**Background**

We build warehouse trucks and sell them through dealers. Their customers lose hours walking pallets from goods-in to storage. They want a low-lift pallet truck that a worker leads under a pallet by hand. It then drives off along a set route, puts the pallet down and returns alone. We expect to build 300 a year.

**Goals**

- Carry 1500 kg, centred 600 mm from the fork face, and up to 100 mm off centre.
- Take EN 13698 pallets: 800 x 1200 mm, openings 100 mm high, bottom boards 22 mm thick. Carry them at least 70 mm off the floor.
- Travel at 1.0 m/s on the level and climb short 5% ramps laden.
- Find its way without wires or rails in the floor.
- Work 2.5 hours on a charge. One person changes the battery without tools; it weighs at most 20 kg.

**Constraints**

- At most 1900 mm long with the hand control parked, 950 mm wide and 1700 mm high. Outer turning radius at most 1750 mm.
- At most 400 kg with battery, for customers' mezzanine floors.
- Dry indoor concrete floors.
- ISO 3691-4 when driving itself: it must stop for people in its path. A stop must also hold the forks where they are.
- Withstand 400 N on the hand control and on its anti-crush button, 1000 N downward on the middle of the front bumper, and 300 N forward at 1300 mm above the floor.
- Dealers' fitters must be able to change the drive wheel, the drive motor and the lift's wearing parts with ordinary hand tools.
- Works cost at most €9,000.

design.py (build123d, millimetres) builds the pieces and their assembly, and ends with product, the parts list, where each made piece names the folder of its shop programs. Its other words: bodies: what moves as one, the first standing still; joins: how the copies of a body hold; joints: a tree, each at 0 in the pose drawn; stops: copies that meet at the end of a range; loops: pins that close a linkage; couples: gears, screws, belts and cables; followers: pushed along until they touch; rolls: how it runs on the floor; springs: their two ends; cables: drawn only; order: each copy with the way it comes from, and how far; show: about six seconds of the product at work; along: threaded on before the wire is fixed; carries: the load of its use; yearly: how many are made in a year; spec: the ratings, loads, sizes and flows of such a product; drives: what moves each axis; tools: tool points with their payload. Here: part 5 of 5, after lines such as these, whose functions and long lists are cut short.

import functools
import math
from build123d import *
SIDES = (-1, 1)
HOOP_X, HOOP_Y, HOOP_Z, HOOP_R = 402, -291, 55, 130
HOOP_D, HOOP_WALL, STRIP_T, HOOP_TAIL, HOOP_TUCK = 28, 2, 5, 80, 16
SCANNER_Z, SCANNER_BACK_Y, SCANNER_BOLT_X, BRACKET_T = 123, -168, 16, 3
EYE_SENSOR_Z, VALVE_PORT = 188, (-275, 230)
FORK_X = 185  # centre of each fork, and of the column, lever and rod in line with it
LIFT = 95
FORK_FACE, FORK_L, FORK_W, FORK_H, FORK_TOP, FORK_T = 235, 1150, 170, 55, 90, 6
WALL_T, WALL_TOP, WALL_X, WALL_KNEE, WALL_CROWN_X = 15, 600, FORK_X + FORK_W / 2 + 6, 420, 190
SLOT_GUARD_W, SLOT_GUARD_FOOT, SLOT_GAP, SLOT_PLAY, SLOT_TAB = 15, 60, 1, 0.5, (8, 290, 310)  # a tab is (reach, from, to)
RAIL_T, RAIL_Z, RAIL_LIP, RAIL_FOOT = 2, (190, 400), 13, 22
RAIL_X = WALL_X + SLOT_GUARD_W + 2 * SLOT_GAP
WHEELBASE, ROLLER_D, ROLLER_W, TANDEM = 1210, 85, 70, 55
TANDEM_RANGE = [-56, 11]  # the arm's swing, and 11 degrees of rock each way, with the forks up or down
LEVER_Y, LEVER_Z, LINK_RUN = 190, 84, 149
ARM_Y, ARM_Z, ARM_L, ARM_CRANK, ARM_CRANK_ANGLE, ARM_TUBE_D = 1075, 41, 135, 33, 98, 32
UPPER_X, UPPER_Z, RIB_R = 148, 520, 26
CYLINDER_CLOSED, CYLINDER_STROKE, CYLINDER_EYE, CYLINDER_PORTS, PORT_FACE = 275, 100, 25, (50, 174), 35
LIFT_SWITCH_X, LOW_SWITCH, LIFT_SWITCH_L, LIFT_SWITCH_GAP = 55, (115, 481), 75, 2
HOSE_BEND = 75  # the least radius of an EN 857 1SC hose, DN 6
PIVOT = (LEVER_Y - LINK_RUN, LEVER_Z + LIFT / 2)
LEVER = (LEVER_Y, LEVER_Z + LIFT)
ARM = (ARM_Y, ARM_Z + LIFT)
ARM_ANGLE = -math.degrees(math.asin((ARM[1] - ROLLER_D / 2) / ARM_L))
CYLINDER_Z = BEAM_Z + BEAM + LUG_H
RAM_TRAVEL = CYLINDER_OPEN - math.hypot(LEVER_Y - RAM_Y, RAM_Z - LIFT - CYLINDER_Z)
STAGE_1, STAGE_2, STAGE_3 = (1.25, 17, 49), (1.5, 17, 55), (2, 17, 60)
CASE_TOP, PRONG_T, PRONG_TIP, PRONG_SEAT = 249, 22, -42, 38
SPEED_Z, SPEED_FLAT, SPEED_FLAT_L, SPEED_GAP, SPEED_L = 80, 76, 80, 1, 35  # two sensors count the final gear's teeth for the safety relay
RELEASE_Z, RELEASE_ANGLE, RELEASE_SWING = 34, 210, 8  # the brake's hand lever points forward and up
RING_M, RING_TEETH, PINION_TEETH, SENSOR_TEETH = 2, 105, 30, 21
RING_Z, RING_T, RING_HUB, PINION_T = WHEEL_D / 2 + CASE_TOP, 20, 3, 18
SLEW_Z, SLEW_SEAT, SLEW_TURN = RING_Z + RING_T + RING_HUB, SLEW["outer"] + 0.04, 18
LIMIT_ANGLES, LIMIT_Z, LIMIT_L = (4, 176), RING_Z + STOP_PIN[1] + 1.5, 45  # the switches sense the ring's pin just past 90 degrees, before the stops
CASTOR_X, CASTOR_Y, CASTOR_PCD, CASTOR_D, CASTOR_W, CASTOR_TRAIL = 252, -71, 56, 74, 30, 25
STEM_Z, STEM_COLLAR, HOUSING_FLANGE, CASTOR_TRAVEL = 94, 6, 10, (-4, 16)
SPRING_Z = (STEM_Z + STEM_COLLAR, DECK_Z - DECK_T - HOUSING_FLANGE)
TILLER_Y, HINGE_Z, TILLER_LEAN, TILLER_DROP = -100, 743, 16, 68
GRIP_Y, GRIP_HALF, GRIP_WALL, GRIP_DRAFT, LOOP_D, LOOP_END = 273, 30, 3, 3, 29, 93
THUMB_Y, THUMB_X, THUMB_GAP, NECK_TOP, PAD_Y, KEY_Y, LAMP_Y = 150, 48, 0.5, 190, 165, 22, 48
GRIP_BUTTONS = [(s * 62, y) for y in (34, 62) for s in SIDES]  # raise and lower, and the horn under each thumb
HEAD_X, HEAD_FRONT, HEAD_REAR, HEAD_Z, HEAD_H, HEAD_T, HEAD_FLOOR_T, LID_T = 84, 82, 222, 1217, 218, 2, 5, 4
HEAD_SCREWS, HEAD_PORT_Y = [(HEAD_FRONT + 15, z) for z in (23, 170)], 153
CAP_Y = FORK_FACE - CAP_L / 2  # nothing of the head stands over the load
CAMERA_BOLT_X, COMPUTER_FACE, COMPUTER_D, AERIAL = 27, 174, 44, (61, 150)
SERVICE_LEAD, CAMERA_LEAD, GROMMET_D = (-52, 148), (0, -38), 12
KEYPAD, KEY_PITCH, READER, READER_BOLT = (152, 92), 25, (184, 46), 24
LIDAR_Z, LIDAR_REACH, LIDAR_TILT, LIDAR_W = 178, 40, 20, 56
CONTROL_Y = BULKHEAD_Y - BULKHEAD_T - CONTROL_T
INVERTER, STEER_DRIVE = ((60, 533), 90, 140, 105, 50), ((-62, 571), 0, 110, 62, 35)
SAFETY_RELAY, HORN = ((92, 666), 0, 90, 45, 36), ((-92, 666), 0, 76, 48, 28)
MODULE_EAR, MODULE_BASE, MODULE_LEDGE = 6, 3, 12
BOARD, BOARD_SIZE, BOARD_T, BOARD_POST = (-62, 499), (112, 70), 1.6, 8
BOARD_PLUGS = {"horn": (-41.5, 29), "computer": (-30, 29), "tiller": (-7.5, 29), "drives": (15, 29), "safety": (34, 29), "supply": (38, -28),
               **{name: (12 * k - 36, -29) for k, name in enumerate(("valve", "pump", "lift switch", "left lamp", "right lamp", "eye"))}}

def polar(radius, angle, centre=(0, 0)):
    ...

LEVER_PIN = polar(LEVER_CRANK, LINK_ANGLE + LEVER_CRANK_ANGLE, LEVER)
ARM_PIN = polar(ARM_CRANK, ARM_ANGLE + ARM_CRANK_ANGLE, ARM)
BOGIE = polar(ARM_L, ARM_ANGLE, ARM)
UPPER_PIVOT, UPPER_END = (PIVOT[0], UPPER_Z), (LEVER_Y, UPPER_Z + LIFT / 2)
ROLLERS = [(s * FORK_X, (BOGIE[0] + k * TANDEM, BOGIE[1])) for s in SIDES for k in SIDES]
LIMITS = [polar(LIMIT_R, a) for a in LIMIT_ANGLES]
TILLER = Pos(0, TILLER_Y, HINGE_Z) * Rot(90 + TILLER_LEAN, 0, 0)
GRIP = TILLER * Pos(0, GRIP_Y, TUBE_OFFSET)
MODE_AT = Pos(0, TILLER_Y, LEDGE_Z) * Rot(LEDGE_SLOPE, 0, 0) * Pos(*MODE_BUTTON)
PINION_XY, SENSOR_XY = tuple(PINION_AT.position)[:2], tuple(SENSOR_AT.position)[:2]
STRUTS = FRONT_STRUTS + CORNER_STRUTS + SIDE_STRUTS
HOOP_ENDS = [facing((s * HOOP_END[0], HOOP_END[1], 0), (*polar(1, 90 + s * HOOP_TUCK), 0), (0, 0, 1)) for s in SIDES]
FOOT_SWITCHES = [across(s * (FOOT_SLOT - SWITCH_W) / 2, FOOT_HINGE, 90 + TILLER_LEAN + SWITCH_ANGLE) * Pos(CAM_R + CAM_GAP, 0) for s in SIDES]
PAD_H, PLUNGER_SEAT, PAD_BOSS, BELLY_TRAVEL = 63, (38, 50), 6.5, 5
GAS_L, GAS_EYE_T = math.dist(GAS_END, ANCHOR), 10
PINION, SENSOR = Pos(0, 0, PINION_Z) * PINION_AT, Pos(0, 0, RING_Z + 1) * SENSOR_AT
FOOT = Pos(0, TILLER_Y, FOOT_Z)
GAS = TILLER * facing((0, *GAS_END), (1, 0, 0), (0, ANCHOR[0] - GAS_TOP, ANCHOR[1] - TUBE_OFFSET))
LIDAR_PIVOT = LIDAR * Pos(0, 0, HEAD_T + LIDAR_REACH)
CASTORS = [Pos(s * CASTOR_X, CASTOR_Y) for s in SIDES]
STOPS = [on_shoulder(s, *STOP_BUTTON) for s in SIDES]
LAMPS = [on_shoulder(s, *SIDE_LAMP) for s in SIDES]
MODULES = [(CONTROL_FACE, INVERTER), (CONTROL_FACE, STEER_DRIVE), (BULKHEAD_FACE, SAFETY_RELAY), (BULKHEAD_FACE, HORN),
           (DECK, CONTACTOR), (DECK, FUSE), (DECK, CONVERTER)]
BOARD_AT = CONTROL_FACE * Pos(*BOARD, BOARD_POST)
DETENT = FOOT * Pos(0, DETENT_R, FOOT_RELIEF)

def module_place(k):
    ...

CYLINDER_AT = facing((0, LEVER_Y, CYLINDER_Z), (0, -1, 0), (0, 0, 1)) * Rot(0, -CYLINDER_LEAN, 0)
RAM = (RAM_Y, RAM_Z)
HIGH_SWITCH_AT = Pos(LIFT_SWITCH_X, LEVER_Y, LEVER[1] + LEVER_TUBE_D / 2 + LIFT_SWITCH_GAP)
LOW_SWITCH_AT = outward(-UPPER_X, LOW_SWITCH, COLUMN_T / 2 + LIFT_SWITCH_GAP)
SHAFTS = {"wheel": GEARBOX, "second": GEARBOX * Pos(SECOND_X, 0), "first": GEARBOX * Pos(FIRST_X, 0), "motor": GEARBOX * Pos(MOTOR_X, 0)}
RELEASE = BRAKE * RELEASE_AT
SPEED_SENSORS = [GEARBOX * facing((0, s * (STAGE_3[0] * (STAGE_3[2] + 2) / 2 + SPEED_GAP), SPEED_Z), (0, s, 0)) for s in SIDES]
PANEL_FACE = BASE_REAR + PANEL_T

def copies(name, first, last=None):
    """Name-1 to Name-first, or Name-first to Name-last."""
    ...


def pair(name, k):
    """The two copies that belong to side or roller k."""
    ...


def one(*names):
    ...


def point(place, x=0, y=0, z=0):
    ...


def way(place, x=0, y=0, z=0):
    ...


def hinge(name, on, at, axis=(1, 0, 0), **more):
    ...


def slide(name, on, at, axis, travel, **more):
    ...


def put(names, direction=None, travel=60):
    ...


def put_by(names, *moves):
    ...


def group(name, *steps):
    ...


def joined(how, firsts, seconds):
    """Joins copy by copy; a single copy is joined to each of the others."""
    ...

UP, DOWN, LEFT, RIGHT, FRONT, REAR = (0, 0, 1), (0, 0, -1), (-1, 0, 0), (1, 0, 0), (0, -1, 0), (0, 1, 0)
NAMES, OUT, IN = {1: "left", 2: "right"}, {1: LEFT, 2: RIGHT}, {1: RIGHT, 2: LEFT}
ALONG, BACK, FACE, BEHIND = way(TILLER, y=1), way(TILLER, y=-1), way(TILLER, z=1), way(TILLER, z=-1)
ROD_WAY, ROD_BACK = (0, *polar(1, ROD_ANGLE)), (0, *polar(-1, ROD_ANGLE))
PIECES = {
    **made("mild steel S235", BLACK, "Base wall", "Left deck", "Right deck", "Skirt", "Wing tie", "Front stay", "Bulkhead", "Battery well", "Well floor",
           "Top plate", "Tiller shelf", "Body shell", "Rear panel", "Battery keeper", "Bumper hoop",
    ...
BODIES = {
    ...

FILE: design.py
    "forks": one("Back wall", "Lever axle", "Ram pin") + ["Cylinder clip-2"] + copies("Lug", 7, 10) + copies("Fork stiffener", 4) + copies("Pivot block", 4)
    + [c for n in ("Fork", "Fork nose", "Wall rib", "Stop pad", "Arm pin", "Arm clip", "Lever clip", "Axle set screw") for c in copies(n, 2)]
    + [c for n in ("Entry skid", "Ram lug", "Ram boss", "Ram set screw") for c in copies(n, 2)] + pair("Link pin", 3) + pair("Link clip", 3),
    "slot guard": one("Slot guard"),
    "tiller swivel": one("Swivel inner", "Tiller foot", "Swivel stop", "Encoder hub", "Hub set screw", "Hinge pin", "Hinge set screw", "Anchor pin", "Anchor set screw")
    + copies("Foot screw", 8) + copies("Spring spacer", 3, 4) + copies("Hinge stop", 2) + copies("Hinge switch", 2) + copies("Switch washer", 4) + copies("Switch screw", 4),
    "detent": one("Detent pin"),
    "tiller": one("Knuckle", "Hinge sleeve", "Tiller arm", "Knuckle guard", "Spring pin", "Front grip", "Rear grip", "Switch cover", "Key switch", "Key nut", "Key",
                  "Tiller lamp", "Lamp nut", "Throttle", "Belly switch") + [c for n in ("Hinge bush", "Guard screw", "Spring spacer") for c in copies(n, 2)]
    + [c for n in ("Grip bolt", "Grip screw", "Loop screw", "Grip button", "Button nut") for c in copies(n, 4)],
    "gas spring": one("Gas spring tube"),
    "gas rod": one("Gas spring rod"),
    "throttle": one("Throttle shaft") + copies("Thumb lever", 2),
    "belly pad": one("Belly plunger", "Belly pad", "Pad screw"),
}

JOINTS = [
    hinge("steering", "frame", (0, 0, SLEW_Z), UP, range=[-90, 90]),
    *[hinge(name, "steering", point(SHAFTS[shaft])) for name, shaft in
      (("drive wheel", "wheel"), ("second shaft", "second"), ("first shaft", "first"), ("traction rotor", "motor"))],
    hinge("brake lever", "steering", point(RELEASE), way(RELEASE, y=1), range=[0, RELEASE_SWING], holds_by="hand"),
    hinge("steering pinion", "frame", (*PINION_XY, RING_Z), UP),
    hinge("sensor pinion", "frame", (*SENSOR_XY, RING_Z), UP),
    hinge("cylinder", "frame", (0, LEVER_Y, CYLINDER_Z)),
    slide("lift", "cylinder", (0, *RAM), way(CYLINDER_AT, 1), (-RAM_TRAVEL, 0)),
    hinge("lever", "frame", (0, *PIVOT)),
    hinge("forks", "lever", (0, *LEVER)),
    slide("slot guard", "frame", (RAIL_X, PANEL_FACE + WALL_T / 2, sum(RAIL_Z) / 2), UP, (-LIFT, 0)),
    # The tiller steers by wire. The detent holds it straight with 1.5 N m, and drags with 0.5 N m elsewhere.
    hinge("tiller swivel", "frame", point(FOOT), UP, range=[-90, 90], holds_by=one("Detent pin", "Tiller foot")),
    slide("detent", "frame", point(DETENT), UP, (-2.8, 1.2)),
    # When the hand lets go, the gas spring stands the tiller up, and the throttle's and belly switch's own springs return them
    hinge("tiller", "tiller swivel", point(TILLER), range=[0, TILLER_DROP], holds_by="hand"),
    hinge("gas spring", "tiller", point(GAS)),
    slide("gas rod", "gas spring", point(GAS, GAS_L), way(GAS, 1), (-36.5, 3.5)),
    hinge("throttle", "tiller", point(GRIP, y=THUMB_Y), range=[-25, 25], holds_by="hand"),
    slide("belly pad", "tiller", point(GRIP, y=NECK_TOP), BACK, (0, BELLY_TRAVEL), holds_by="hand"),
]
LOOPS = [{"between": ["lift", "forks"], "at": [0, *RAM], "axis": list(RIGHT)},
         {"between": ["gas rod", "tiller swivel"], "at": point(GAS, GAS_L), "axis": list(RIGHT)},
         # The slot guard's tabs run fore and aft in the back wall's notches.
         {"between": ["forks", "slot guard"], "type": "slot", "along": list(REAR), "axis": list(RIGHT),
          "at": [WALL_X - SLOT_TAB[0] / 2, FORK_FACE - WALL_T / 2, LIFT + sum(SLOT_TAB[1:]) / 2]}]
WHEELS = [["drive wheel", "Drive tyre-1"]]
for k, side in NAMES.items():
    x, castor = SIDES[k - 1] * FORK_X, CASTORS[k - 1]
    BODIES[f"{side} link"] = [f"Upper link-{k}", f"Link bush-{k + 2}", f"Link bush-{k + 4}"]
    BODIES[f"{side} rod"] = [f"Push rod-{k}", *pair("Rod eye", k), *pair("Rod bush", k), *pair("Rod nut", k), *pair("Grease nipple", k),
                             *copies("Rod shim", 4 * k - 3, 4 * k)]
    BODIES[f"{side} arm"] = [f"Arm tube-{k}", f"Rod pin-{k + 2}", f"Rod clip-{k + 2}", f"Tandem pin-{k}", f"Tandem clip-{k}",
                             *[c for n in ("Arm cheek", "Arm ear", "Arm bush", "Tandem shim") for c in pair(n, k)]]
    BODIES[f"{side} tandem"] = [c for n in ("Tandem plate", "Tandem bush", "Roller axle", "Roller clip", "Roller spacer") for c in pair(n, k)]
    BODIES[f"{side} tandem"] += [c for n in ("Roller bearing inner", "Roller shim") for c in copies(n, 4 * k - 3, 4 * k)]
    BODIES[f"{side} castor stem"] = [f"Castor {n}-{k}" for n in ("stem", "washer", "nut", "head")]
    BODIES[f"{side} castor"], BODIES[f"{side} castor wheel"] = [f"Castor fork-{k}"], [f"Castor wheel-{k}"]
    # A tandem swings freely; the floor keeps it level while its arm turns
    JOINTS += [hinge(f"{side} link", "frame", (SIDES[k - 1] * UPPER_X, *UPPER_PIVOT)), hinge(f"{side} rod", "lever", (x, *LEVER_PIN)),
               hinge(f"{side} arm", "forks", (x, *ARM)), hinge(f"{side} tandem", f"{side} arm", (x, *BOGIE), range=TANDEM_RANGE, holds_by="load"),
               slide(f"{side} castor stem", "frame", point(castor, z=STEM_Z), UP, CASTOR_TRAVEL, holds_by="load"),
               hinge(f"{side} castor", f"{side} castor stem", point(castor, z=STEM_Z - 12), UP),
               hinge(f"{side} castor wheel", f"{side} castor", point(castor, 0, CASTOR_TRAIL, CASTOR_D / 2))]
    LOOPS += [{"between": [f"{side} link", "forks"], "at": [SIDES[k - 1] * UPPER_X, *UPPER_END], "axis": list(RIGHT)},
              {"between": [f"{side} rod", f"{side} arm"], "at": [x, *ARM_PIN], "axis": list(RIGHT)}]
    WHEELS.append([f"{side} castor wheel", f"Castor wheel-{k}"])
    for n, name in ((2 * k - 1, f"{side} front roller"), (2 * k, f"{side} rear roller")):
        BODIES[name] = [f"Roller-{n}", *pair("Roller bearing outer", n)]
        JOINTS.append(hinge(name, f"{side} tandem", (x, *ROLLERS[n - 1][1])))
        WHEELS.append([name, f"Roller-{n}"])

# Each headed pin's knurl is pressed into the plate under its head, so that it cannot turn in its clevis.
PIN_SEATS = {f"{pin}-{k + 1}": f"{plate}-{n}" for pin, plates in {
    "Link pin": [("Lever plate", 1), ("Lever plate", 4), *[("Lug", n) for n in (3, 6, 7, 10)]],
    "Cylinder pin": [("Lug", 2)],
    "Rod pin": [(name, n) for name in ("Lever plate", "Arm ear") for n in (1, 4)],
    "Arm pin": [("Pivot block", 1), ("Pivot block", 4)],
    "Tandem pin": [("Arm cheek", 1), ("Arm cheek", 4)],
    "Roller axle": [("Tandem plate", n) for n in (1, 1, 4, 4)]}.items() for k, (plate, n) in enumerate(plates)}

# All welds are MAG fillets. Set screws, the detent, the speed sensors, and the screws of the bearing plate, drive unit, steering, castors and bumper,
# take medium threadlocker.
JOINS = [
    *joined("weld", one("Left deck", "Right deck", "Skirt"), "Base wall-1"), *joined("weld", one("Left deck", "Right deck"), "Skirt-1"),
    *joined("weld", copies("Wing tie", 2) + copies("Front stay", 2), "Skirt-1"), *joined("weld", copies("Wing tie", 2), copies("Column", 2)),
    *[join for name in one("Cross beam", "Top plate") for join in joined("weld", copies("Column", 2), name)],
    *joined("weld", copies("Bearer", 2), copies("Column", 2)), *joined("weld", copies("Bearer", 2), "Bulkhead-1"),
    *joined("weld", copies("Front stay", 2), "Stay bar-1"), *joined("weld", copies("Lug", 2), "Cross beam-1"),
    *joined("weld", copies("Lug", 3, 6) + one("Battery well", "Well floor", "Tiller shelf", "Top plate"), "Bulkhead-1"),
    *joined("weld", one("Well floor", "Top plate"), "Battery well-1"), *joined("weld", "Rear panel-1", "Body shell-1"),
    *joined("weld", copies("Swivel block", 2), "Tiller shelf-1"),
    *joined("weld", copies("Front strut", 3) + copies("Corner strut", 2) + copies("Side strut", 4), "Bumper hoop-1"),
    *joined("weld", copies("Fork", 2) + copies("Wall rib", 2) + copies("Stop pad", 2) + copies("Lug", 7, 10) + copies("Ram lug", 2), "Back wall-1"),
    *joined("weld", copies("Fork stiffener", 4), "Back wall-1"), *joined("weld", copies("Ram boss", 2), copies("Ram lug", 2)),
    *[join for name in ("Fork", "Fork nose") for join in joined("weld", copies("Entry skid", 2), copies(name, 2))],
    *[join for name, count in (("Fork nose", 2), ("Fork stiffener", 4), ("Pivot block", 4)) for join in joined("weld", copies(name, count), copies("Fork", 2))],
    *joined("weld", copies("Lever plate", 4), "Lever tube-1"),
    *[join for name in ("Arm cheek", "Arm ear") for join in joined("weld", copies(name, 4), copies("Arm tube", 2))],
    *joined("weld", one("Tiller arm", "Hinge sleeve"), "Knuckle-1"), *joined("weld", one("Post flange", "Head floor"), "Post-1"),
    *joined("weld", one("Head floor", "Head lid"), "Head box-1"),
    *joined("press", copies("Link bush", 2), copies("Column", 2)), *joined("press", copies("Link bush", 3, 4), copies("Upper link", 2)),
    *joined("press", copies("Link bush", 5, 6), copies("Upper link", 2)), *joined("press", copies("Lever bush", 2), "Lever tube-1"),
    *joined("press", copies("Arm bush", 4), copies("Arm tube", 2)), *joined("press", copies("Castor bush", 4), copies("Castor housing", 2)),
    *joined("press", copies("Hinge bush", 2), "Hinge sleeve-1"), *joined("press", copies("Roller bearing outer", 8), copies("Roller", 4)),
    *joined("press", copies("Rod bush", 4), copies("Rod eye", 4)), *joined("press", copies("Tandem bush", 4), copies("Tandem plate", 4)),
    *joined("press", copies("Steering stop", 2), "Bearing plate-1"), *joined("press", one("Ring pin") + copies("Case dowel", 2), "Steering ring-1"),
    *joined("press", copies("Cover dowel", 2) + copies("End cap", 2) + one("Shaft seal"), "Gear case-1"),
    *joined("press", one("Main bearing inner", "Tail bearing inner", "Final gear"), "Wheel shaft-1"),
    *[join for n in ("First", "Second") for join in joined("press", copies(f"{n} bearing inner", 2) + one(f"{n} gear"), f"{n} shaft-1")],
    *joined("press", copies("Head nut", 4) + copies("Lidar nut", 4), "Head front-1"), *joined("press", copies("Bracket nut", 4), "Scanner bracket-1"),
    *joined("press", one("Swivel stop") + copies("Hinge stop", 2), "Tiller foot-1"), *joined("press", "Spring pin-1", "Tiller arm-1"),
    *joined("press", list(PIN_SEATS), list(PIN_SEATS.values())),
    # The plugs' ribs are 1 mm over their holes, and are drawn as they lie when pressed in
    *joined("press", copies("Tube plug", 2), "Bumper hoop-1"), *joined("press", "Port plug-1", "Skirt-1"), *joined("press", copies("Pivot plug", 2), "Base wall-1"),
    *joined("glue", one("Contact strip", "Keypad", "Window"), one("Bumper hoop", "Head box", "Cap")), *joined("glue", copies("Reflector", 2), "Body shell-1"),
    *[join for name, pin, count in (("Link", "pin", 6), ("Rod", "pin", 4), ("Arm", "pin", 2), ("Tandem", "pin", 2), ("Roller", "axle", 4))
      for join in joined("snap", copies(f"{name} clip", count), copies(f"{name} {pin}", count))],
    *joined("snap", copies("Cylinder clip", 2), one("Cylinder pin", "Ram pin")),
    *joined("snap", "Gear clip-1", "Wheel shaft-1"), *joined("snap", copies("Lever clip", 2), "Lever axle-1"),
]


def rings(name, k=1):
    return [f"{name} outer-{k}", f"{name} inner-{k}"]


def pinned(pin, clip, k, length):
    """A headed pin goes in from the outside, its circlip on from the inside."""
    side = 2 - k % 2
    return [put(f"{pin}-{k}", OUT[side], length), put(f"{clip}-{k}", IN[side], 6)]


def roller_steps(n):
    return group(f"roller {n}", put(f"Roller-{n}"), put(rings("Roller bearing", 2 * n - 1), LEFT, 20), put(f"Roller spacer-{n}", RIGHT, 70),
                 put(rings("Roller bearing", 2 * n), RIGHT, 20))


def running_gear_steps(k):
    """The rod, roller arm and tandem of one side."""
    outer, inner = (0, 1) if k == 1 else (1, 0)
    side, rollers, crank = NAMES[k], (2 * k - 1, 2 * k), (0, *polar(1, ARM_ANGLE + ARM_CRANK_ANGLE))
    plates = [group(f"tandem plate {n}", put(f"Tandem plate-{n}"), put(f"Tandem bush-{n}", OUT[k], 15)) for n in rollers]
    tandem = group(f"{side} tandem", plates[outer], put(f"@tandem plate {rollers[outer]}"), put(pair("Roller axle", k), OUT[k], 105),
                   put([pair("Roller shim", n)[outer] for n in rollers], IN[k], 100), *[s for n in rollers for s in (roller_steps(n), put(f"@roller {n}", IN[k], 100))],
                   put([pair("Roller shim", n)[inner] for n in rollers], IN[k], 25), plates[inner], put(f"@tandem plate {rollers[inner]}", IN[k], 25),
                   put(pair("Roller clip", k), IN[k], 6))
    rod = group(f"{side} rod", put(f"Push rod-{k}"),
                *[s for n, end in zip(rollers, (ROD_BACK, ROD_WAY)) for s in
                  (group(f"rod end {n}", put(f"Rod eye-{n}"), put(f"Rod bush-{n}", OUT[k], 25), put(f"Grease nipple-{n}", end, 10),
                         put(f"Rod nut-{n}", [-v for v in end], 35)), put(f"@rod end {n}", end, 30))])
    arm = group(f"{side} arm", put(f"Arm tube-{k}"), *[put(f"Arm {n}-{m}", OUT[2 - m % 2], 70) for n in ("ear", "cheek") for m in rollers],
                *[put(f"Arm bush-{m}", OUT[2 - m % 2], 35) for m in rollers], tandem, put(f"@{side} tandem", DOWN, 120), put(pair("Tandem shim", k), DOWN, 60),
                *pinned("Tandem pin", "Tandem clip", k, 135), rod, put(f"@{side} rod", crank, 60), put(pair("Rod shim", 2 * k), crank),
                put(f"Rod pin-{k + 2}", OUT[k], 55), put(f"Rod clip-{k + 2}", IN[k], 6))
    return [arm, put(f"@{side} arm", DOWN, 150), *pinned("Arm pin", "Arm clip", k, 170), put(pair("Rod shim", 2 * k - 1), DOWN, 40),
            *pinned("Rod pin", "Rod clip", k, 55)]


def shaft_steps(name, *gear):
    """The lower bearing is pressed on by its inner ring; its outer ring then slides into the open case."""
    shaft = f"{name} shaft".lower()
    return [group(shaft, put(f"{name} shaft-1"), put(f"{name} key-1", UP, 15), *gear, put(rings(f"{name} bearing"), LEFT, 15)), put(f"@{shaft}", RIGHT, 70)]


ORDER = [
    # The drive frame is welded, coated and bushed.
    put("Base wall-1"), put(one("Left deck", "Right deck"), UP), put("Skirt-1", UP), put(copies("Column", 2), REAR, 220), put(copies("Wing tie", 2), REAR, 160),
    put("Cross beam-1", REAR), put(copies("Lug", 2), UP), put(copies("Front stay", 2), UP, 120), put("Stay bar-1", UP), put(copies("Bearer", 2), FRONT, 150),
    put("Bulkhead-1", UP, 300), put(copies("Lug", 3, 6), UP, 220), put("Tiller shelf-1", FRONT), put(copies("Swivel block", 2), UP, 20),
    put("Well floor-1", REAR, 220), put("Battery well-1", UP, 260), put("Top plate-1", UP),
    put("Link bush-1", LEFT, 190), put("Link bush-2", RIGHT, 190), put(copies("Bulkhead grommet", 2), FRONT, 25), put("Top grommet-1", UP, 20),
    # Steering
    put("Bearing plate-1", FRONT, 330), put(pair("Plate shim", 1), RIGHT, 30), put(pair("Plate shim", 2), LEFT, 30), put(pair("Plate shim", 3), FRONT, 30),
    put(copies("Bearer screw", 6), DOWN),
    put(copies("Steering stop", 2), DOWN), put(copies("Limit switch", 2), DOWN), put(copies("Limit nut", 2), UP, 25),
    put(rings("Slewing"), DOWN, 400), put(copies("Slewing screw", 10), DOWN),
    group("ring", put("Steering ring-1"), put("Ring pin-1", UP, 25), put(copies("Case dowel", 2), DOWN, 20)), put("@ring", DOWN, 400), put(copies("Ring screw", 10), DOWN),
    put_by(one("Steering encoder", "Encoder shaft"), (0, 0, 65), (150, 0, 0)), put(copies("Encoder screw", 2), UP, 20), put("Sensor pinion-1", DOWN),
    put("Sensor set screw-1", way(SENSOR, y=1), 15), put(one("Detent", "Detent pin"), DOWN, 40),
    group("controls", put("Control plate-1"), put(one("Traction inverter", "Steering drive"), FRONT), put(copies("Module screw", 4), FRONT, 15),
          put(copies("Board post", 4), FRONT, 10), put("Vehicle board-1", FRONT, 10), put(copies("Board screw", 4), FRONT, 10)),
    put_by("@controls", (0, -3, 0), (330, 0, 0)), put(copies("Plate screw", 4), FRONT, 20),
    put_by(one("Steering motor", "Steering shaft"), (0, 0, 62), (-150, 0, 0)), put(copies("Steering screw", 4), UP, 25), put("Steering pinion-1", DOWN),
    put("Pinion washer-1", DOWN, 20), put("Pinion screw-1", DOWN, 25),
    # Drive unit. Each shaft is seated by itself, in sight. The final gear is pressed on with the wheel shaft's flange on the press's table;
    # the second gear and the upper bearings with their countershaft on an anvil that stands through the case's back. No press load goes through a bearing.
    group("drive unit", put("Gear case-1"), put("Shaft seal-1", LEFT, 15), put("Wheel shaft-1", LEFT, 135), put(rings("Main bearing"), RIGHT, 125),
          put("Wheel sleeve-1", RIGHT, 110), put_by("Final key-1", (0, 0, 12), (60, 0, 0)),
          *shaft_steps("Second"), *shaft_steps("First", put("First gear-1", LEFT, 45)), put("Final gear-1", RIGHT, 60), put("Gear clip-1", RIGHT, 30),
          put("Second gear-1", RIGHT, 35), put(rings("Second bearing", 2), RIGHT, 15), put(rings("First bearing", 2), RIGHT, 15),
          put(copies("End cap", 2), LEFT, 10), put("Tail ring-1", RIGHT, 25), put(rings("Tail bearing"), RIGHT, 25), put(copies("Cover dowel", 2), RIGHT, 20),
          *[put(f"Speed {n}-{k}", way(place, z=1), 30) for k, place in enumerate(SPEED_SENSORS, 1) for n in ("sensor", "nut")],
          group("gear cover", put("Gear cover-1"), put(one("Tail shim", "Second shim", "First shim"), LEFT, 25)),
          put("@gear cover", RIGHT, 30), put(copies("Cover screw", 10), RIGHT, 30), put(copies("Plug ring", 2), RIGHT, 20), put(copies("Oil plug", 2), RIGHT, 20),
          put(one("Traction motor", "Traction rotor"), LEFT, 130), put(copies("Motor screw", 4), LEFT, 25),
          put(one("Brake", "Brake plate", "Brake disc", "Brake lever"), LEFT, 30), put(copies("Brake screw", 3), LEFT)),
    put("@drive unit", DOWN, 400), put(copies("Case screw", 4), DOWN, 340),
    put_by(one("Drive hub", "Drive tyre"), (-95, 0, 0), (0, 0, -220)), put_by(copies("Wheel screw", 5), (-45, 0, 0), (0, 0, -160)),
    # Castors
    *[step for k in NAMES for step in (
        group(f"castor housing {k}", put(f"Castor housing-{k}"), put(f"Castor bush-{2 * k - 1}", DOWN, 30), put(f"Castor bush-{2 * k}", UP, 30)),
        put(f"@castor housing {k}", DOWN, 140))],
    put(copies("Castor screw", 12), UP, 25), put(copies("Castor spring", 2), DOWN, 120), put(copies("Castor stem", 2), DOWN, 160), put(copies("Castor washer", 2), UP, 25),
    put(copies("Castor nut", 2), UP, 25), *[put([f"Castor {n}-{k}" for n in ("head", "fork", "wheel")], DOWN, 80) for k in NAMES],
    # Cylinder, links and fork frame
    put("Lift switch-1", UP, 80), put("Switch nut-1", UP, 15), put("Lift switch-2", LEFT, 40), put("Switch nut-2", LEFT, 45),
    group("cylinder", put(one("Cylinder barrel", "Cylinder ram")), put(one("Hose elbow", "Breather"), FRONT, 15)),
    put("@cylinder", REAR, 100), put("Cylinder pin-1", RIGHT, 60), put("Cylinder clip-1", LEFT, 6),
    *[step for k in NAMES for step in (
        group(f"upper link {k}", put(f"Upper link-{k}"), put([f"Link bush-{k + 2}", f"Link bush-{k + 4}"], OUT[k], 25)), put(f"@upper link {k}", REAR, 200),
        *pinned("Link pin", "Link clip", k + 2, 55))],
    group("fork frame", put("Back wall-1"), put(copies("Fork", 2), REAR), put(copies("Fork nose", 2), DOWN), put(copies("Fork stiffener", 4), DOWN),
          put(copies("Pivot block", 4) + copies("Entry skid", 2), DOWN), put(copies("Wall rib", 2) + copies("Stop pad", 2) + copies("Lug", 7, 10) + copies("Ram lug", 2), FRONT),
          put(copies("Ram boss", 2), UP, 40),
          group("lever", put("Lever tube-1"), put("Lever plate-2", LEFT), put("Lever plate-1", LEFT, 25), put("Lever plate-3", RIGHT), put("Lever plate-4", RIGHT, 25),
                put("Lever bush-1", LEFT, 45), put("Lever bush-2", RIGHT, 45)),
          put("@lever", FRONT, 80), put("Lever axle-1", RIGHT, 460), *[put(f"Lever clip-{k}", OUT[k], 6) for k in NAMES],
          put(copies("Axle set screw", 2), DOWN, 25), *running_gear_steps(1), *running_gear_steps(2)),
    put("@fork frame", REAR, 250), *[step for k in NAMES for step in (*pinned("Link pin", "Link clip", k, 205), put(f"Pivot plug-{k}", OUT[k], 20))],
    *[step for k, s in zip((5, 6), SIDES) for step in (put(f"Link pin-{k}", (s, 0, 0), 55), put_by(f"Link clip-{k}", (-s * 8, 0, 0), (0, 0, -70), (s * 300, 0, 0)))],
    put("Ram pin-1", RIGHT, 260), put("Cylinder clip-2", LEFT, 180),
    *[put_by(f"Ram set screw-{k}", (0, -14, 0), (0, 0, -60), (s * 300, 0, 0)) for k, s in zip(NAMES, SIDES)],
    # Hydraulics and electrics
    put_by("Power pack-1", (0, 0, 130), (-150, 0, 0)), put(copies("Pack screw", 2), DOWN, 40), put(one("Contactor", "Main fuse", "Converter"), UP, 80),
    put(copies("Module screw", 9, 14), UP, 20), put(one("Safety relay", "Horn"), FRONT),
    put(copies("Module screw", 5, 8), FRONT, 15), put("Battery socket-1", UP, 300), put(copies("Socket screw", 2), UP, 20),
    group("low scanner", put("Scanner bracket-1"), put(copies("Bracket nut", 4), REAR, 10), put("Low scanner-1", FRONT), put(copies("Scanner screw", 2), REAR, 15)),
    put_by("@low scanner", (0, 62, 0), (0, 0, -170)), put(copies("Bracket screw", 4), FRONT, 25), put("Eye sensor-1", FRONT, 40), put("Eye sensor nut-1", REAR, 22),
    # Tiller
    put(rings("Swivel"), UP), put(copies("Swivel screw", 8), UP, 30), group("foot", put("Tiller foot-1"), put("Swivel stop-1", DOWN, 25)), put("@foot", UP, 80),
    put(copies("Foot screw", 8), UP, 45), put(copies("Hinge switch", 2), UP, 80),
    *[put(pair(f"Switch {n}", k), OUT[k], 30) for k in NAMES for n in ("washer", "screw")],
    put_by(one("Tiller encoder", "Encoder hub"), (0, 0, -31), (0, -100, 0)), put(copies("Shelf screw", 2), DOWN, 15),
    put("Hub set screw-1", FRONT, 15),
    group("tiller", put("Knuckle-1"), put("Hinge sleeve-1", RIGHT, 90), put("Tiller arm-1", ALONG, 40), put("Hinge bush-1", LEFT, 25), put("Hinge bush-2", RIGHT, 25),
          put_by(one("Gas spring tube", "Gas spring rod"), way(TILLER, z=2), way(TILLER, y=410)),
          put(copies("Spring spacer", 2), ALONG, 250), put("Spring pin-1", RIGHT, 85), put(copies("Spring spacer", 3, 4), BACK, 40),
          group("rear grip", put("Rear grip-1"), put(copies("Grip button", 4), BEHIND, 30), put(copies("Button nut", 4), FACE, 40)), put("@rear grip", BEHIND),
          group("throttle", put(one("Throttle", "Throttle shaft")), put("Thumb lever-1", LEFT), put("Thumb lever-2", RIGHT)), put("@throttle", FACE, 70),
          put(one("Belly switch", "Belly plunger"), FACE), put("Front grip-1", FACE), put(copies("Grip screw", 4) + copies("Loop screw", 4), BEHIND),
          group("switch cover", put("Switch cover-1"), put(one("Key switch", "Key"), FACE, 40), put("Key nut-1", BEHIND, 35), put("Tiller lamp-1", FACE, 25),
                put("Lamp nut-1", BEHIND, 30)),
          put("@switch cover", FACE, 30), put(copies("Grip bolt", 4), BEHIND, 80), put("Belly pad-1", ALONG), put("Pad screw-1", BEHIND, 45)),
    put("@tiller", UP, 80), put("Hinge pin-1", RIGHT, 120), put("Hinge set screw-1", UP, 25),
    # The anchor pin goes in with the tiller leant 10 degrees back and its gas spring slack; then the tiller is drawn forward for the stop pins
    put("Anchor pin-1", RIGHT, 115), put("Anchor set screw-1", UP, 30), *[put(f"Hinge stop-{k}", OUT[k], 30) for k in NAMES],
    put("Knuckle guard-1", FACE, 30), put(copies("Guard screw", 2), FACE, 15),
    # Shell, post, head and bumper
    group("shell", put("Body shell-1"), put("Rear panel-1", REAR),
          *[step for k in NAMES for out, inward in [(way(STOPS[k - 1], z=1), way(STOPS[k - 1], z=-1))] for step in (
              put(f"Stop guard-{k}", out, 20), put([f"Stop button-{k}", f"Stop head-{k}"], out, 50), put(f"Stop nut-{k}", inward, 25), put(f"Stop contacts-{k}", inward, 20),
              put(f"Side lamp-{k}", out, 20), put(pair("Lamp screw", k), inward, 20), put(f"Reflector-{k}", OUT[k], 15))]),
    put("@shell", UP, 650), put(copies("Shell shim", 4), DOWN, 40), put(copies("Shell screw", 2), LEFT, 20), put(copies("Shell screw", 3, 4), RIGHT, 20),
    put(copies("Eye bolt", 2), UP, 25), put("Slot guard-1", REAR, 30), put(copies("Guard rail", 2), REAR, 30), put(copies("Rail screw", 4), REAR, 15),
    group("head", put("Post flange-1"), put("Post-1", UP), put("Head floor-1", UP), put("Head box-1", REAR, 170), put("Head lid-1", UP), put("Keypad-1", RIGHT, 20),
          put("Card reader-1", LEFT, 20), put(copies("Reader screw", 2), RIGHT, 15), put("Aerial-1", DOWN, 20),
          put(one("Floor grommet", "Lid grommet"), UP, 15), put("Computer-1", FRONT, 170),
          put(copies("Computer screw", 2), DOWN, 20),
          group("head front", put("Head front-1"), put(copies("Head nut", 2), RIGHT, 10), put(copies("Head nut", 3, 4), LEFT, 10), put(copies("Lidar nut", 4), REAR, 10)),
          put("@head front", FRONT), put(copies("Head screw", 2), LEFT, 15), put(copies("Head screw", 3, 4), RIGHT, 15),
          put("Lidar plate-1", FRONT), put("Lidar bracket-1", FRONT), put(copies("Lidar screw", 4), FRONT), put("Front grommet-1", FRONT, 15), put("Top scanner-1", FRONT, 70),
          put("Pivot screw-1", LEFT, 15), put("Pivot screw-2", RIGHT, 15), put("Camera-1", UP), put(copies("Camera screw", 2), UP, 15), put(copies("Cap post", 4), UP, 15),
          group("cap", put("Cap-1"), put("Window-1", DOWN, 70)), put("@cap", UP, 70), put(copies("Cap screw", 4), UP, 15)),
    put("@head", UP), put(copies("Post screw", 4), UP, 30),
    group("bumper", put("Bumper hoop-1"), put(copies("Front strut", 3) + copies("Corner strut", 2) + copies("Side strut", 4), UP), *[put(f"Tube plug-{k}", way(HOOP_ENDS[k - 1], z=1), 20) for k in NAMES],
          {**put("Contact strip-1"), "in_place": "wound"}),  # the strip is stuck on from its roll, round the bends
    put("@bumper", DOWN, 100), *[put(f"Bumper screw-{k + 1}", way(place, z=1), 20) for k, place in enumerate(STRUTS)],
    # Battery and hood
    group("battery", put(one("Battery", "Battery handle")), put(copies("Handle screw", 4), UP, 20)), put("@battery", UP, 280), put("Battery keeper-1", UP, 20),
    put("Keeper screw-1", UP, 25), put("Port plug-1", FRONT, 20),
    group("hood", put("Hood-1"), put("Mode button-1", way(MODE_AT, z=1), 25), put("Mode nut-1", way(MODE_AT, z=-1), 20)),
    put("@hood", FRONT, 330), put(copies("Hood washer", 2), FRONT, 20), put(copies("Hood screw", 2), FRONT, 25),
]


def cable(d, colour, *corners, bend=None):
    """Straight runs between corners, each rounded to bend, or to four diameters. A name among the corners is the body that carries those after it."""
    body, route = "frame", []
    for corner in corners:
        if isinstance(corner, str):
            body = corner
        else:
            route.append((body, Vector(*corner)))
    legs = [b[1] - a[1] for a, b in zip(route, route[1:])]
    backs = [0, *[(bend or 4 * d) * math.tan(math.radians(a.get_angle(b)) / 2) for a, b in zip(legs, legs[1:])], 0]
    room = [min(1, (leg.length - 1) / (a + b + 1e-9)) for leg, a, b in zip(legs, backs, backs[1:])]
    through = [(*route[0], legs[0])]
    for k, (on, at) in enumerate(route[1:-1], 1):
        back = backs[k] * min(room[k - 1], room[k])
        through += [(on, at - legs[k - 1].normalized() * back, legs[k - 1]), (on, at + legs[k].normalized() * back, legs[k])]
    through.append((*route[-1], legs[-1]))
    return {"d": d, "finish": f"{colour} rubber", "through": [[on, [round(v, 2) for v in at], [round(v, 4) for v in leg.normalized()]] for on, at, leg in through]}


def looped(first, second):
    """Two runs of one cable, with a free loop between them."""
    return {**first, "through": first["through"] + second["through"]}


def terminal(k, along, out):
    """On the ledge of module k, and straight out from its top."""
    width, height = MODULES[k][1][3:]
    return [point(module_place(k), along, (MODULE_LEDGE - width) / 2, height - MODULE_LEDGE + rise) for rise in (0, out)]


def side_terminal(k, along, out):
    width, height = MODULES[k][1][3:]
    return [point(module_place(k), along, MODULE_LEDGE - width / 2 - run, height - MODULE_LEDGE / 2) for run in (0, out)]


def relay_input(k):
    """From the row on the safety relay's right end, counted upward, and down past the bulkhead's port."""
    _, _, length, _, height = SAFETY_RELAY
    end, (x, y, z) = [point(module_place(2), length / 2 - 2 * MODULE_EAR + run, 7 * k - 14, height / 2 + 4) for run in (0, 12 + 4.5 * k)]
    return [end, (x, y, z), (x, -52, 625 - 3 * k)]


def plug(name, out=20):
    return [point(BOARD_AT, *BOARD_PLUGS[name], BOARD_T + rise) for rise in (0, out)]


def through_left_notch(name, lane):
    """From a plug in the board's lower row, down and back under the bulkhead."""
    x, y, _ = plug(name)[1]
    return [*plug(name), (x, y, 446 - 5 * lane), (7 * lane - 144, y, 446 - 5 * lane), (7 * lane - 144, 25, 446 - 5 * lane)]


def through_the_ring(x, lane):
    """In a free loop of 500 mm, through the steering ring's bore, and out over the motor.

    It is clamped only at the loop's ends, so that full lock twists it by 180 degrees a metre.
    """
    return [(x, -150, 429), (-lane / 2, lane, 429), "steering", (-lane / 2, lane, 345)]


def down_the_axis(x, lane):
    return [(x, CONTROL_Y - INVERTER[4], 550), (x, -150, 550), *through_the_ring(x, lane)]


def to_speed_sensor(k, x, lane):
    """Round the tip of a prong, and down its gusset."""
    tail, (u, v, w) = on(SPEED_SENSORS[k], (0, 0, SPEED_L), (0, 0, SPEED_L + 14))
    return [*through_the_ring(x, lane), (PRONG_TIP - 7, lane, 345), (PRONG_TIP - 7, v, 345), (u, v, 190), (u, v, w), tail]


def on(place, *points):
    return [point(place, *p) for p in points]


def grip_wires(apart, *points):
    """The two wires of a switch or lamp in the tiller's head, to the terminals on the throttle."""
    return [cable(1.6, colour, "tiller", *on(GRIP, *[Vector(p) + Vector(apart) * s for p in points])) for s, colour in zip(SIDES, ("red", "blue"))]


# Rails
#   Battery, 24 V, 150 A: battery > main fuse > contactor > traction inverter (120 A), steering drive (60 A peak) and pump (60 A); 16 mm2 leads.
#   Control, 24 V, 10 A: control fuse > converter, and the vehicle board by a 10 A plug. The key switch carries only its lamp and the coil of the board's
#     key relay (17 + 8 mA, behind a self-resetting fuse). The relay feeds three rails, each with a 3 A blade fuse and plug pins of its own:
#     Keyed, 1.6 A: horn, lamps, safety relay, low scanner, sensors, the drives' logic and the 5 V regulator.
#     Coils, 1.5 A: > two paths of the safety relay > the contactor's coil; the brake's coil, by way of the inverter's brake output.
#     Lift, 1.1 A: > its third path > the lowering valve and the pump relay, by way of the board. Each path is two contacts in series.
#   12 V, 5 A: converter > computer, which feeds the top scanner, card reader and keypad, and the camera at 5 V.
#   5 V, 0.5 A: the board's regulator > its controller and the throttle.
# Drivers and inputs
#   Traction motor, its encoder and its brake (1 A): traction inverter, by five cables down the steering axis.
#   Steering motor, its encoder, the steering encoder, both limit switches and the tiller encoder: steering drive.
#   Both speed sensors (two more cables down the steering axis), and both channels of the steering and tiller encoders: safety relay, by cables of their own.
#     It compares each pair of channels, and stops the truck if they differ. It takes no speed, direction or angle from the drives.
#   Pump relay (0.4 A), lowering valve (0.7 A), horn and side lamps: the board's switched outputs, one cable each.
#   Both lift switches (forks up, forks down) and the eye sensor: the board's inputs. Throttle, belly switch, grip buttons, key and lamp: the tiller cable.
#   The throttle's two tracks add up to 5 V. A broken core falls to 0 V, and the truck brakes.
#   Stop buttons and contact strip: the safety relay's two channels. In either mode they open all three paths: the drives are dead, the brake sets and the forks stay.
#   Mode button, both hinge switches, low scanner and the belly switch's NC contact: the safety relay's other inputs. Both hinge switches on at once is a fault.
#     Automatic: only while the right hinge switch sees the tiller upright, and hood first only. The relay picks the scanner's field by speed and steering
#       angle, and a broken field stops the truck.
#     Manual: the relay mutes the scanner, and frees the brake only while the left hinge switch sees its lobe. An open belly contact bars travel toward the operator.
#     Backing off: while the strip is pressed, manual mode closes the paths again for travel forks first, straight and under 0.3 m/s, as the speed sensors and
#       the steering encoder show. The stop buttons are never overridden. Without power, the lever on the brake frees the wheel, and the truck can be pushed.
#   CAN runs from the computer over the board to the safety relay, the inverter, the steering drive and the battery. The key's signal wakes the computer by the same cable.
# Each cable is drawn to its terminal; its plug or lug, and the ties that relieve it every 150 mm outside the free loops, are left out
CABLES = [
    # Power
    cable(8, "red", (30, 63, 436), (139, 63, 436), (139, 148, 436), (312, 148, 436), (337, 139, 300), *terminal(5, 19, 60)[::-1]),
    cable(8, "black", (30, 77, 436), (129, 77, 436), (129, 158, 436), (300, 158, 436), (337, 120, 310), *terminal(5, 0, 60)[::-1]),
    cable(8, "red", *terminal(5, 10, 90), *terminal(4, 8, 56)[::-1]),
    cable(8, "red", *side_terminal(0, 0, 42), (142.5, -54, 425), (133, 10, 425), (133, 148, 425), (270, 148, 425), (287, 138, 330), *terminal(4, 20, 50)[::-1]),
    cable(8, "black", *side_terminal(0, -20, 32), (132.5, -54, 425), (122, 10, 425), (122, 160, 425), (290, 160, 425), (325, 105, 350), *terminal(5, -10, 70)[::-1]),
    cable(8, "red", *terminal(4, -6, 70), (230, 150, 380), (-225, 150, 380), (-235, 197, 335), (-275, 197, 335)),
    cable(8, "black", *terminal(5, -20, 60), (270, 92, 300), (225, 150, 368), (-215, 150, 368), (-230, 142, 355), (-255, 142, 355)),
    cable(8, "red", *terminal(0, -5, 42), *terminal(1, 38, 46)[::-1]),
    cable(8, "black", *terminal(0, -14, 42), *terminal(1, 28, 57)[::-1]),
    *[cable(7, "orange", *down_the_axis(x, lane), (reach, lane, 345), (reach, 68, 345), (reach, 68, 299)) for x, lane, reach in ((16, 18, -60), (26, 10.5, -70), (36, 3, -80))],
    cable(8, "orange", (-105, -28, 570), (-150, -28, 570), (-148, -42, 505), (-116.2, -73.8, 500)),
    cable(4, "red", *plug("supply"), (*plug("supply")[1][:2], 443), (115, -40, 443), (115, 140, 443), (112, 170, 412), (351, 170, 380), *side_terminal(5, 26, 20)[::-1]),
    cable(5, "red", *side_terminal(5, 4, 20), (351, 124, 240), (335, 171, 240), *terminal(6, 25, 30)[::-1]),
    cable(5, "red", *terminal(6, -30, 80), (222, 150, 470), (215, 150, 620), (150, 148, 640), (60, 148, 680), (4, 148, 680), (4, 148, 760), (6, HEAD_PORT_Y, 900),
          (6, HEAD_PORT_Y, 1250), (6, COMPUTER_FACE, 1250)),
    # Drives
    cable(5, "grey", *down_the_axis(45, -3.5), (-89, -3.5, 345), (-89, 68, 345), (-89, 68, 299)),
    cable(4, "black", *down_the_axis(52, -8.5), (-110, -8.5, 345), (-127, 0, 345), (-127, 0, 326)),
    cable(5, "grey", (-85, -36, 602), (-85, -36, 622), (*PINION_XY, 622), (*PINION_XY, 568)),
    cable(4, "grey", *terminal(1, 3, 22), (-54, -55, 514), (-30, -90, 496), (*SENSOR_XY, 480), (*SENSOR_XY, 446)),
    cable(3, "grey", *terminal(1, 10, 16), (-46, -50, 500), (0, -71, 490), (94, -71, 452), (*LIMITS[0], 452), (*LIMITS[0], LIMIT_Z + LIMIT_L)),
    cable(3, "grey", *terminal(1, -10, 20), (-72, -53, 452), (-94, -25, 452), (*LIMITS[1], 452), (*LIMITS[1], LIMIT_Z + LIMIT_L)),
    cable(4, "grey", *terminal(1, 19, 20), (-43, -57, 598), (-20, -80, 598)),
    cable(4, "grey", *plug("drives", 48), (60, -68, 535), *terminal(0, 12, 24)[::-1]),
    cable(4, "grey", *terminal(0, 44, 20), (-65, -64, 577), *terminal(1, -3, 31)[::-1]),
    cable(4, "grey", (0, 55, 438), (0, 35, 438), (108, 35, 438), (108, -40, 438), (120, -54, 460), *side_terminal(0, -44, 20)[::-1]),
    # Lift; the first is no cable but the pressure hose, EN 857 1SC, DN 6, 225 bar
    cable(12, "black", (-261, 186, 248), (-261, 186, 320), (-165, 172, 346), (-100, 143, 346), "cylinder", point(CYLINDER_AT, CYLINDER_PORTS[0], 32, PORT_FACE + 12), bend=HOSE_BEND),
    cable(4, "grey", *through_left_notch("valve", 1), (-137, 150, 436), (-225, 150, 436), (-235, 98, 330), (-262, 98, 300), (-262, 98, 268)),
    cable(4, "grey", *through_left_notch("pump", 2), (-130, 157, 431), (-250, 157, 431), (-295, 193, 385), (-295, 193, 348)),
    cable(3, "grey", *through_left_notch("lift switch", 3), (-123, 146, 431), (55, 160, 430), (55, 160, 345), (55, 190, 315), point(HIGH_SWITCH_AT, z=LIFT_SWITCH_L)),
    cable(3, "grey", *through_left_notch("lift switch", 3), (-123, 122, 431), (-146, 147, 447), (-256, 147, 447), *on(LOW_SWITCH_AT, (0, 0, LIFT_SWITCH_L + 20), (0, 0, LIFT_SWITCH_L))),
    # Safety and signals
    cable(5, "yellow", point(STOPS[1], -8, 0, -23), (222, 70, 622), (146, 70, 620), (146, -20, 620), *side_terminal(2, 30, 30)[::-1]),
    cable(5, "yellow", point(STOPS[0], -8, 0, -23), (-222, 70, 622), (-145, 70, 630), (-145, -22, 630), (50, -22, 630), *side_terminal(2, -15, 24)[::-1]),
    cable(4, "yellow", (389, 205, 73.5), (385, 212, 92), (370, 226, 100), (325, 224, 100), (300, 170, 110), (231, 120, 130), (231, 120, 330), (222, 64, 480), (200, 62, 608), (138, 58, 614),
          (138, -14, 620), *side_terminal(2, 22.5, 38)[::-1]),
    cable(4, "yellow", *terminal(4, -20, 60), (240, 79, 480), (222, 79, 600), (205, 79, 634), (142, 79, 632), (142, -14, 632), *side_terminal(2, 15, 22)[::-1]),
    cable(4, "yellow", *side_terminal(2, 7.5, 36), (106.5, -76, 619), *terminal(0, 52, 28)[::-1]),
    cable(5, "yellow", *on(MODE_AT, (0, 0, -18), (0, 0, -60)), (100, -90, 590), (96, -60, 622), *side_terminal(2, 0, 24)[::-1]),

    cable(5, "yellow", (0, SCANNER_BACK_Y, 135), (0, -150, 135), (40, -152, 150), (40, -178, 225), (40, -178, 330), (72, -168, 430), (88, -110, 520), (88, -72, 612),
          *side_terminal(2, -7.5, 34)[::-1]),
    cable(6, "yellow", *plug("safety", 32), (0, -52, 545), (0, -74, 572), (70, -74, 590), (70, -62, 628), *side_terminal(2, -22.5, 24)[::-1]),
    cable(3, "black", "tiller swivel", *on(FOOT * FOOT_SWITCHES[0], (21, 0, 4), (21, 0, 14)), (-4.5, TILLER_Y, 684), (-4.5, TILLER_Y, 600), "frame", (-4.5, TILLER_Y, 564),
          (76, -90, 570), (78, -70, 608), (76, -40, 630), *side_terminal(2, -30, 20)[::-1]),
    cable(4, "yellow", *relay_input(0), (116, -120, 598), (40, -124, 598), (23.5, -117, 598)),
    cable(3, "black", *relay_input(1), (122, -112, 572), (1, TILLER_Y - 6, 570), "tiller swivel", (1, TILLER_Y - 6, 684), (18, TILLER_Y - 4, 684),
          *on(FOOT * FOOT_SWITCHES[1], (21, 0, -14), (21, 0, -4))),
    cable(3, "yellow", *relay_input(2), (126, -116, 562), (8, -138, 562), (8, -150, 540), *to_speed_sensor(0, 8, 24)),
    cable(3, "yellow", *relay_input(3), (130, -114, 552), (58, -150, 530), *to_speed_sensor(1, 58, -13)),
    cable(4, "yellow", *relay_input(4), (152, -75, 520), (SENSOR_XY[0] + 10, SENSOR_XY[1], 475), (SENSOR_XY[0] + 10, SENSOR_XY[1], 446)),
    cable(4, "grey", *plug("eye", 30), (-26, -150, 440), (-22, -168, 420), (-22, -178, 330), (-22, -178, 225), (-22, -158, 205), (0, -156, EYE_SENSOR_Z), (0, -172, EYE_SENSOR_Z)),
    cable(4, "grey", *through_left_notch("left lamp", 4), (-116, 166, 426), (-260, 166, 426), *on(LAMPS[0], (0, 0, -35), (0, 0, 0))),
    cable(4, "grey", *through_left_notch("right lamp", 5), (-109, 110, 421), (40, 130, 421), (100, 180, 421), (255, 180, 440), *on(LAMPS[1], (0, 0, -35), (0, 0, 0))),
    cable(4, "grey", *plug("horn"), (-124, -36, 535), (-124, -34, 605), *side_terminal(3, -20, 26)[::-1]),
    # Tiller; its cable bows behind the hinge, and draws in toward the sleeve as the arm is lowered
    looped(cable(6, "black", *plug("tiller", 40), (-20, -75, 520), (2, TILLER_Y, 535), "tiller swivel", (2, TILLER_Y, 685), (14, -62, 696)),
           cable(6, "black", "tiller", *on(TILLER, (22, 17, -17), (22, 30, 6), (22, 215, 5), (10, 255, 11), (10, GRIP_Y + THUMB_Y - 13, 11)))),
    *grip_wires((1, 0, 0), (0, KEY_Y, 24), (0, KEY_Y, 8), (0, THUMB_Y - 13, 8)),
    *grip_wires((1, 0, 0), (0, LAMP_Y, 38), (0, LAMP_Y, 23.5), (0, THUMB_Y - 13, 23.5)),
    *[wire for x, y in GRIP_BUTTONS for wire in grip_wires((1, 0, 1), (x, y, -9), (x, y, 23.5), (x * y / 300, y + 12, 23.5), (x * y / 300, THUMB_Y - 13, 23.5))],
    *[wire for s in SIDES for wire in grip_wires((0, 0, 1), (s * 11, 176, 0), (s * 24, 176, 0), (s * 24, THUMB_Y + 13, 0))],
    # Head
    cable(5, "grey", *plug("computer", 24), (-134, -46, 545), (-139, -40, 619), (-139, 140, 619), (-60, 146, 680), (-4, 148, 680), (-4, 148, 760), (-6, HEAD_PORT_Y, 900),
          (-6, HEAD_PORT_Y, 1250), (-6, COMPUTER_FACE, 1250)),
    cable(4, "black", (0, COMPUTER_FACE, 1340), (0, CAP_Y + CAMERA_LEAD[1], 1340), (0, CAP_Y + CAMERA_LEAD[1], 1456), (0, CAP_Y - 18, 1456)),
    cable(4, "black", (20, COMPUTER_FACE, 1330), (20, HEAD_FRONT + 50, 1330), (0, HEAD_FRONT + 18, HEAD_Z + LIDAR_Z), (0, HEAD_FRONT - 12, HEAD_Z + LIDAR_Z),
          point(LIDAR_PIVOT * Rot(LIDAR_TILT, 0, 0), 0, 0, -22)),
    cable(3, "grey", (40, COMPUTER_FACE, HEAD_Z + KEYPAD[1]), (40, KEYPAD[0], HEAD_Z + KEYPAD[1]), (HEAD_X, KEYPAD[0], HEAD_Z + KEYPAD[1])),
    cable(3, "grey", (-50, COMPUTER_FACE, HEAD_Z + 66), (-50, COMPUTER_FACE - 14, HEAD_Z + 66), (-72, COMPUTER_FACE - 14, HEAD_Z + 56), (-72, READER[0], HEAD_Z + READER[1]),
          (-HEAD_X, READER[0], HEAD_Z + READER[1])),
    cable(3, "black", (AERIAL[0], COMPUTER_FACE, HEAD_Z + 30), (*AERIAL, HEAD_Z + 30), (*AERIAL, HEAD_Z + 8)),
    cable(4, "white", (SERVICE_LEAD[0], COMPUTER_FACE, HEAD_Z + 30), (*SERVICE_LEAD, HEAD_Z + 30), (*SERVICE_LEAD, HEAD_Z - 60), (SERVICE_LEAD[0] - 22, SERVICE_LEAD[1], HEAD_Z - 120)),
]


def lifting(heights):
    swing = lambda h: round(math.degrees(math.asin((ARM_Z + h - ROLLER_D / 2) / ARM_L)) + ARM_ANGLE, 2)
    return [{"move": {"lift": RAM_TRAVEL * (h / LIFT - 1), "left tandem": swing(h), "right tandem": swing(h)}, "seconds": 0.2, "steady": True} for h in heights]


LIFT_STEPS = [LIFT * k / 5 for k in range(6)]

product = {
    "name": "Self-driving pallet truck, 1500 kg",
    "yearly": 300,
    "pieces": PIECES,
    "bodies": BODIES,
    "joins": JOINS,
    "joints": JOINTS,
    "loops": LOOPS,
    "stops": [{"joint": "tiller", "at": at, "between": one("Knuckle", "Hinge stop")} for at in (0, TILLER_DROP)]
    + [{"joint": "tiller swivel", "at": at, "between": ["Swivel stop-1", f"Swivel block-{k}"]} for k, at in ((1, -90), (2, 90))]
    + [{"joint": "belly pad", "at": BELLY_TRAVEL, "between": one("Belly pad", "Front grip")}]
    + [{"joint": "lift", "at": -RAM_TRAVEL, "between": one("Stop pad", "Cross beam")}, {"joint": "lift", "at": 0, "between": one("Cylinder ram", "Cylinder barrel")}]
    + [{"joint": f"{side} castor stem", "at": at, "between": between} for k, side in NAMES.items() for at, between in
       zip(CASTOR_TRAVEL, ([f"Castor washer-{k}", f"{side.title()} deck-1"], [f"Castor stem-{k}", f"Castor housing-{k}"]))],
    "couples": [
        {"follows": "second shaft", "drive": "drive wheel", "ratio": -STAGE_3[2] / STAGE_3[1], "between": one("Second shaft", "Final gear")},
        {"follows": "first shaft", "drive": "second shaft", "ratio": -STAGE_2[2] / STAGE_2[1], "between": one("First shaft", "Second gear")},
        {"follows": "traction rotor", "drive": "first shaft", "ratio": -STAGE_1[2] / STAGE_1[1], "between": one("Traction rotor", "First gear")},
        {"follows": "steering pinion", "drive": "steering", "ratio": -RING_TEETH / PINION_TEETH, "between": one("Steering pinion", "Steering ring")},
        {"follows": "sensor pinion", "drive": "steering", "ratio": -RING_TEETH / SENSOR_TEETH, "between": one("Sensor pinion", "Steering ring")}],
    "followers": [{"joint": "detent", "between": one("Detent pin", "Tiller foot"), "toward": 1}],
    "springs": [{"copy": f"Castor spring-{k}", "from": [f"{side} castor stem", point(CASTORS[k - 1], z=SPRING_Z[0])], "to": ["frame", point(CASTORS[k - 1], z=SPRING_Z[1])]}
                for k, side in NAMES.items()]
    + [{"copy": "Gas spring rod-1", "from": ["gas spring", point(GAS, 78)], "to": ["tiller swivel", point(GAS, GAS_L)]}],
    "rolls": {"along": list(FRONT), "wheels": WHEELS, "driven_by": "drive wheel"},
    "drives": [
        # The motor's 2.9 N m through three stages, 32.9:1; at full speed the truck runs 1.0 m/s
        {"joint": "drive wheel", "by": one("Traction motor", "Traction rotor"), "rated": 88, "peak": 200, "speed": 547, "brake": True},
        # The gear motor's 40 N m through pinion and ring, 3.5:1
        {"joint": "steering", "by": one("Steering motor", "Steering shaft"), "rated": 130, "peak": 390, "speed": 147},
        # 145 bar on a 40 bore, and the relief valve's 160. What holds the load is no brake but the pack's check valve
        {"joint": "lift", "by": one("Cylinder barrel", "Cylinder ram"), "rated": 18200, "peak": 20100, "speed": 20, "brake": True}],
    # The pallet's 1500 kg lie on both forks alike, 600 from their face
    "tools": [{"on": f"Fork-{k}", "at": [s * FORK_X, FORK_FACE + 600, FORK_TOP + LIFT], "payload_kg": 1500 / 2} for k, s in zip(NAMES, SIDES)],
    "carries": [{"on": copies("Fork", 2), "newtons": 14715}],
    "cables": CABLES,
    "order": ORDER,
    "show": [
        *lifting(LIFT_STEPS[-2::-1]),
        {"move": {"tiller": 45}, "seconds": 0.4},
        {"move": {"drive wheel": -330}, "seconds": 1},
        *lifting(LIFT_STEPS[1:]),
        {"move": {"tiller": TILLER_DROP, "tiller swivel": 90, "steering": 90}, "seconds": 0.8},
        {"move": {"tiller": 0, "tiller swivel": 0, "steering": 0}, "seconds": 0.8},
        {"move": {"drive wheel": 60}, "seconds": 1},
        {"move": {"steering": -50}, "seconds": 0.4},
        {"move": {"steering": 0}, "seconds": 0.4}],
    "spec": {"size": [1695, 842, None], "grams": 335000, "volts": 24,
             "loads": [{"joint": "tiller", "newtons": 400}, {"joint": "belly pad", "newtons": 400},
                       {"on": "Bumper hoop-1", "newtons": 1000, "way": list(DOWN), "at": [0, HOOP_Y, HOOP_Z + HOOP_D / 2]},
                       {"on": "Head box-1", "newtons": 300, "way": list(FRONT), "at": [0, HEAD_REAR, HEAD_Z + HEAD_H / 2]}]},
}
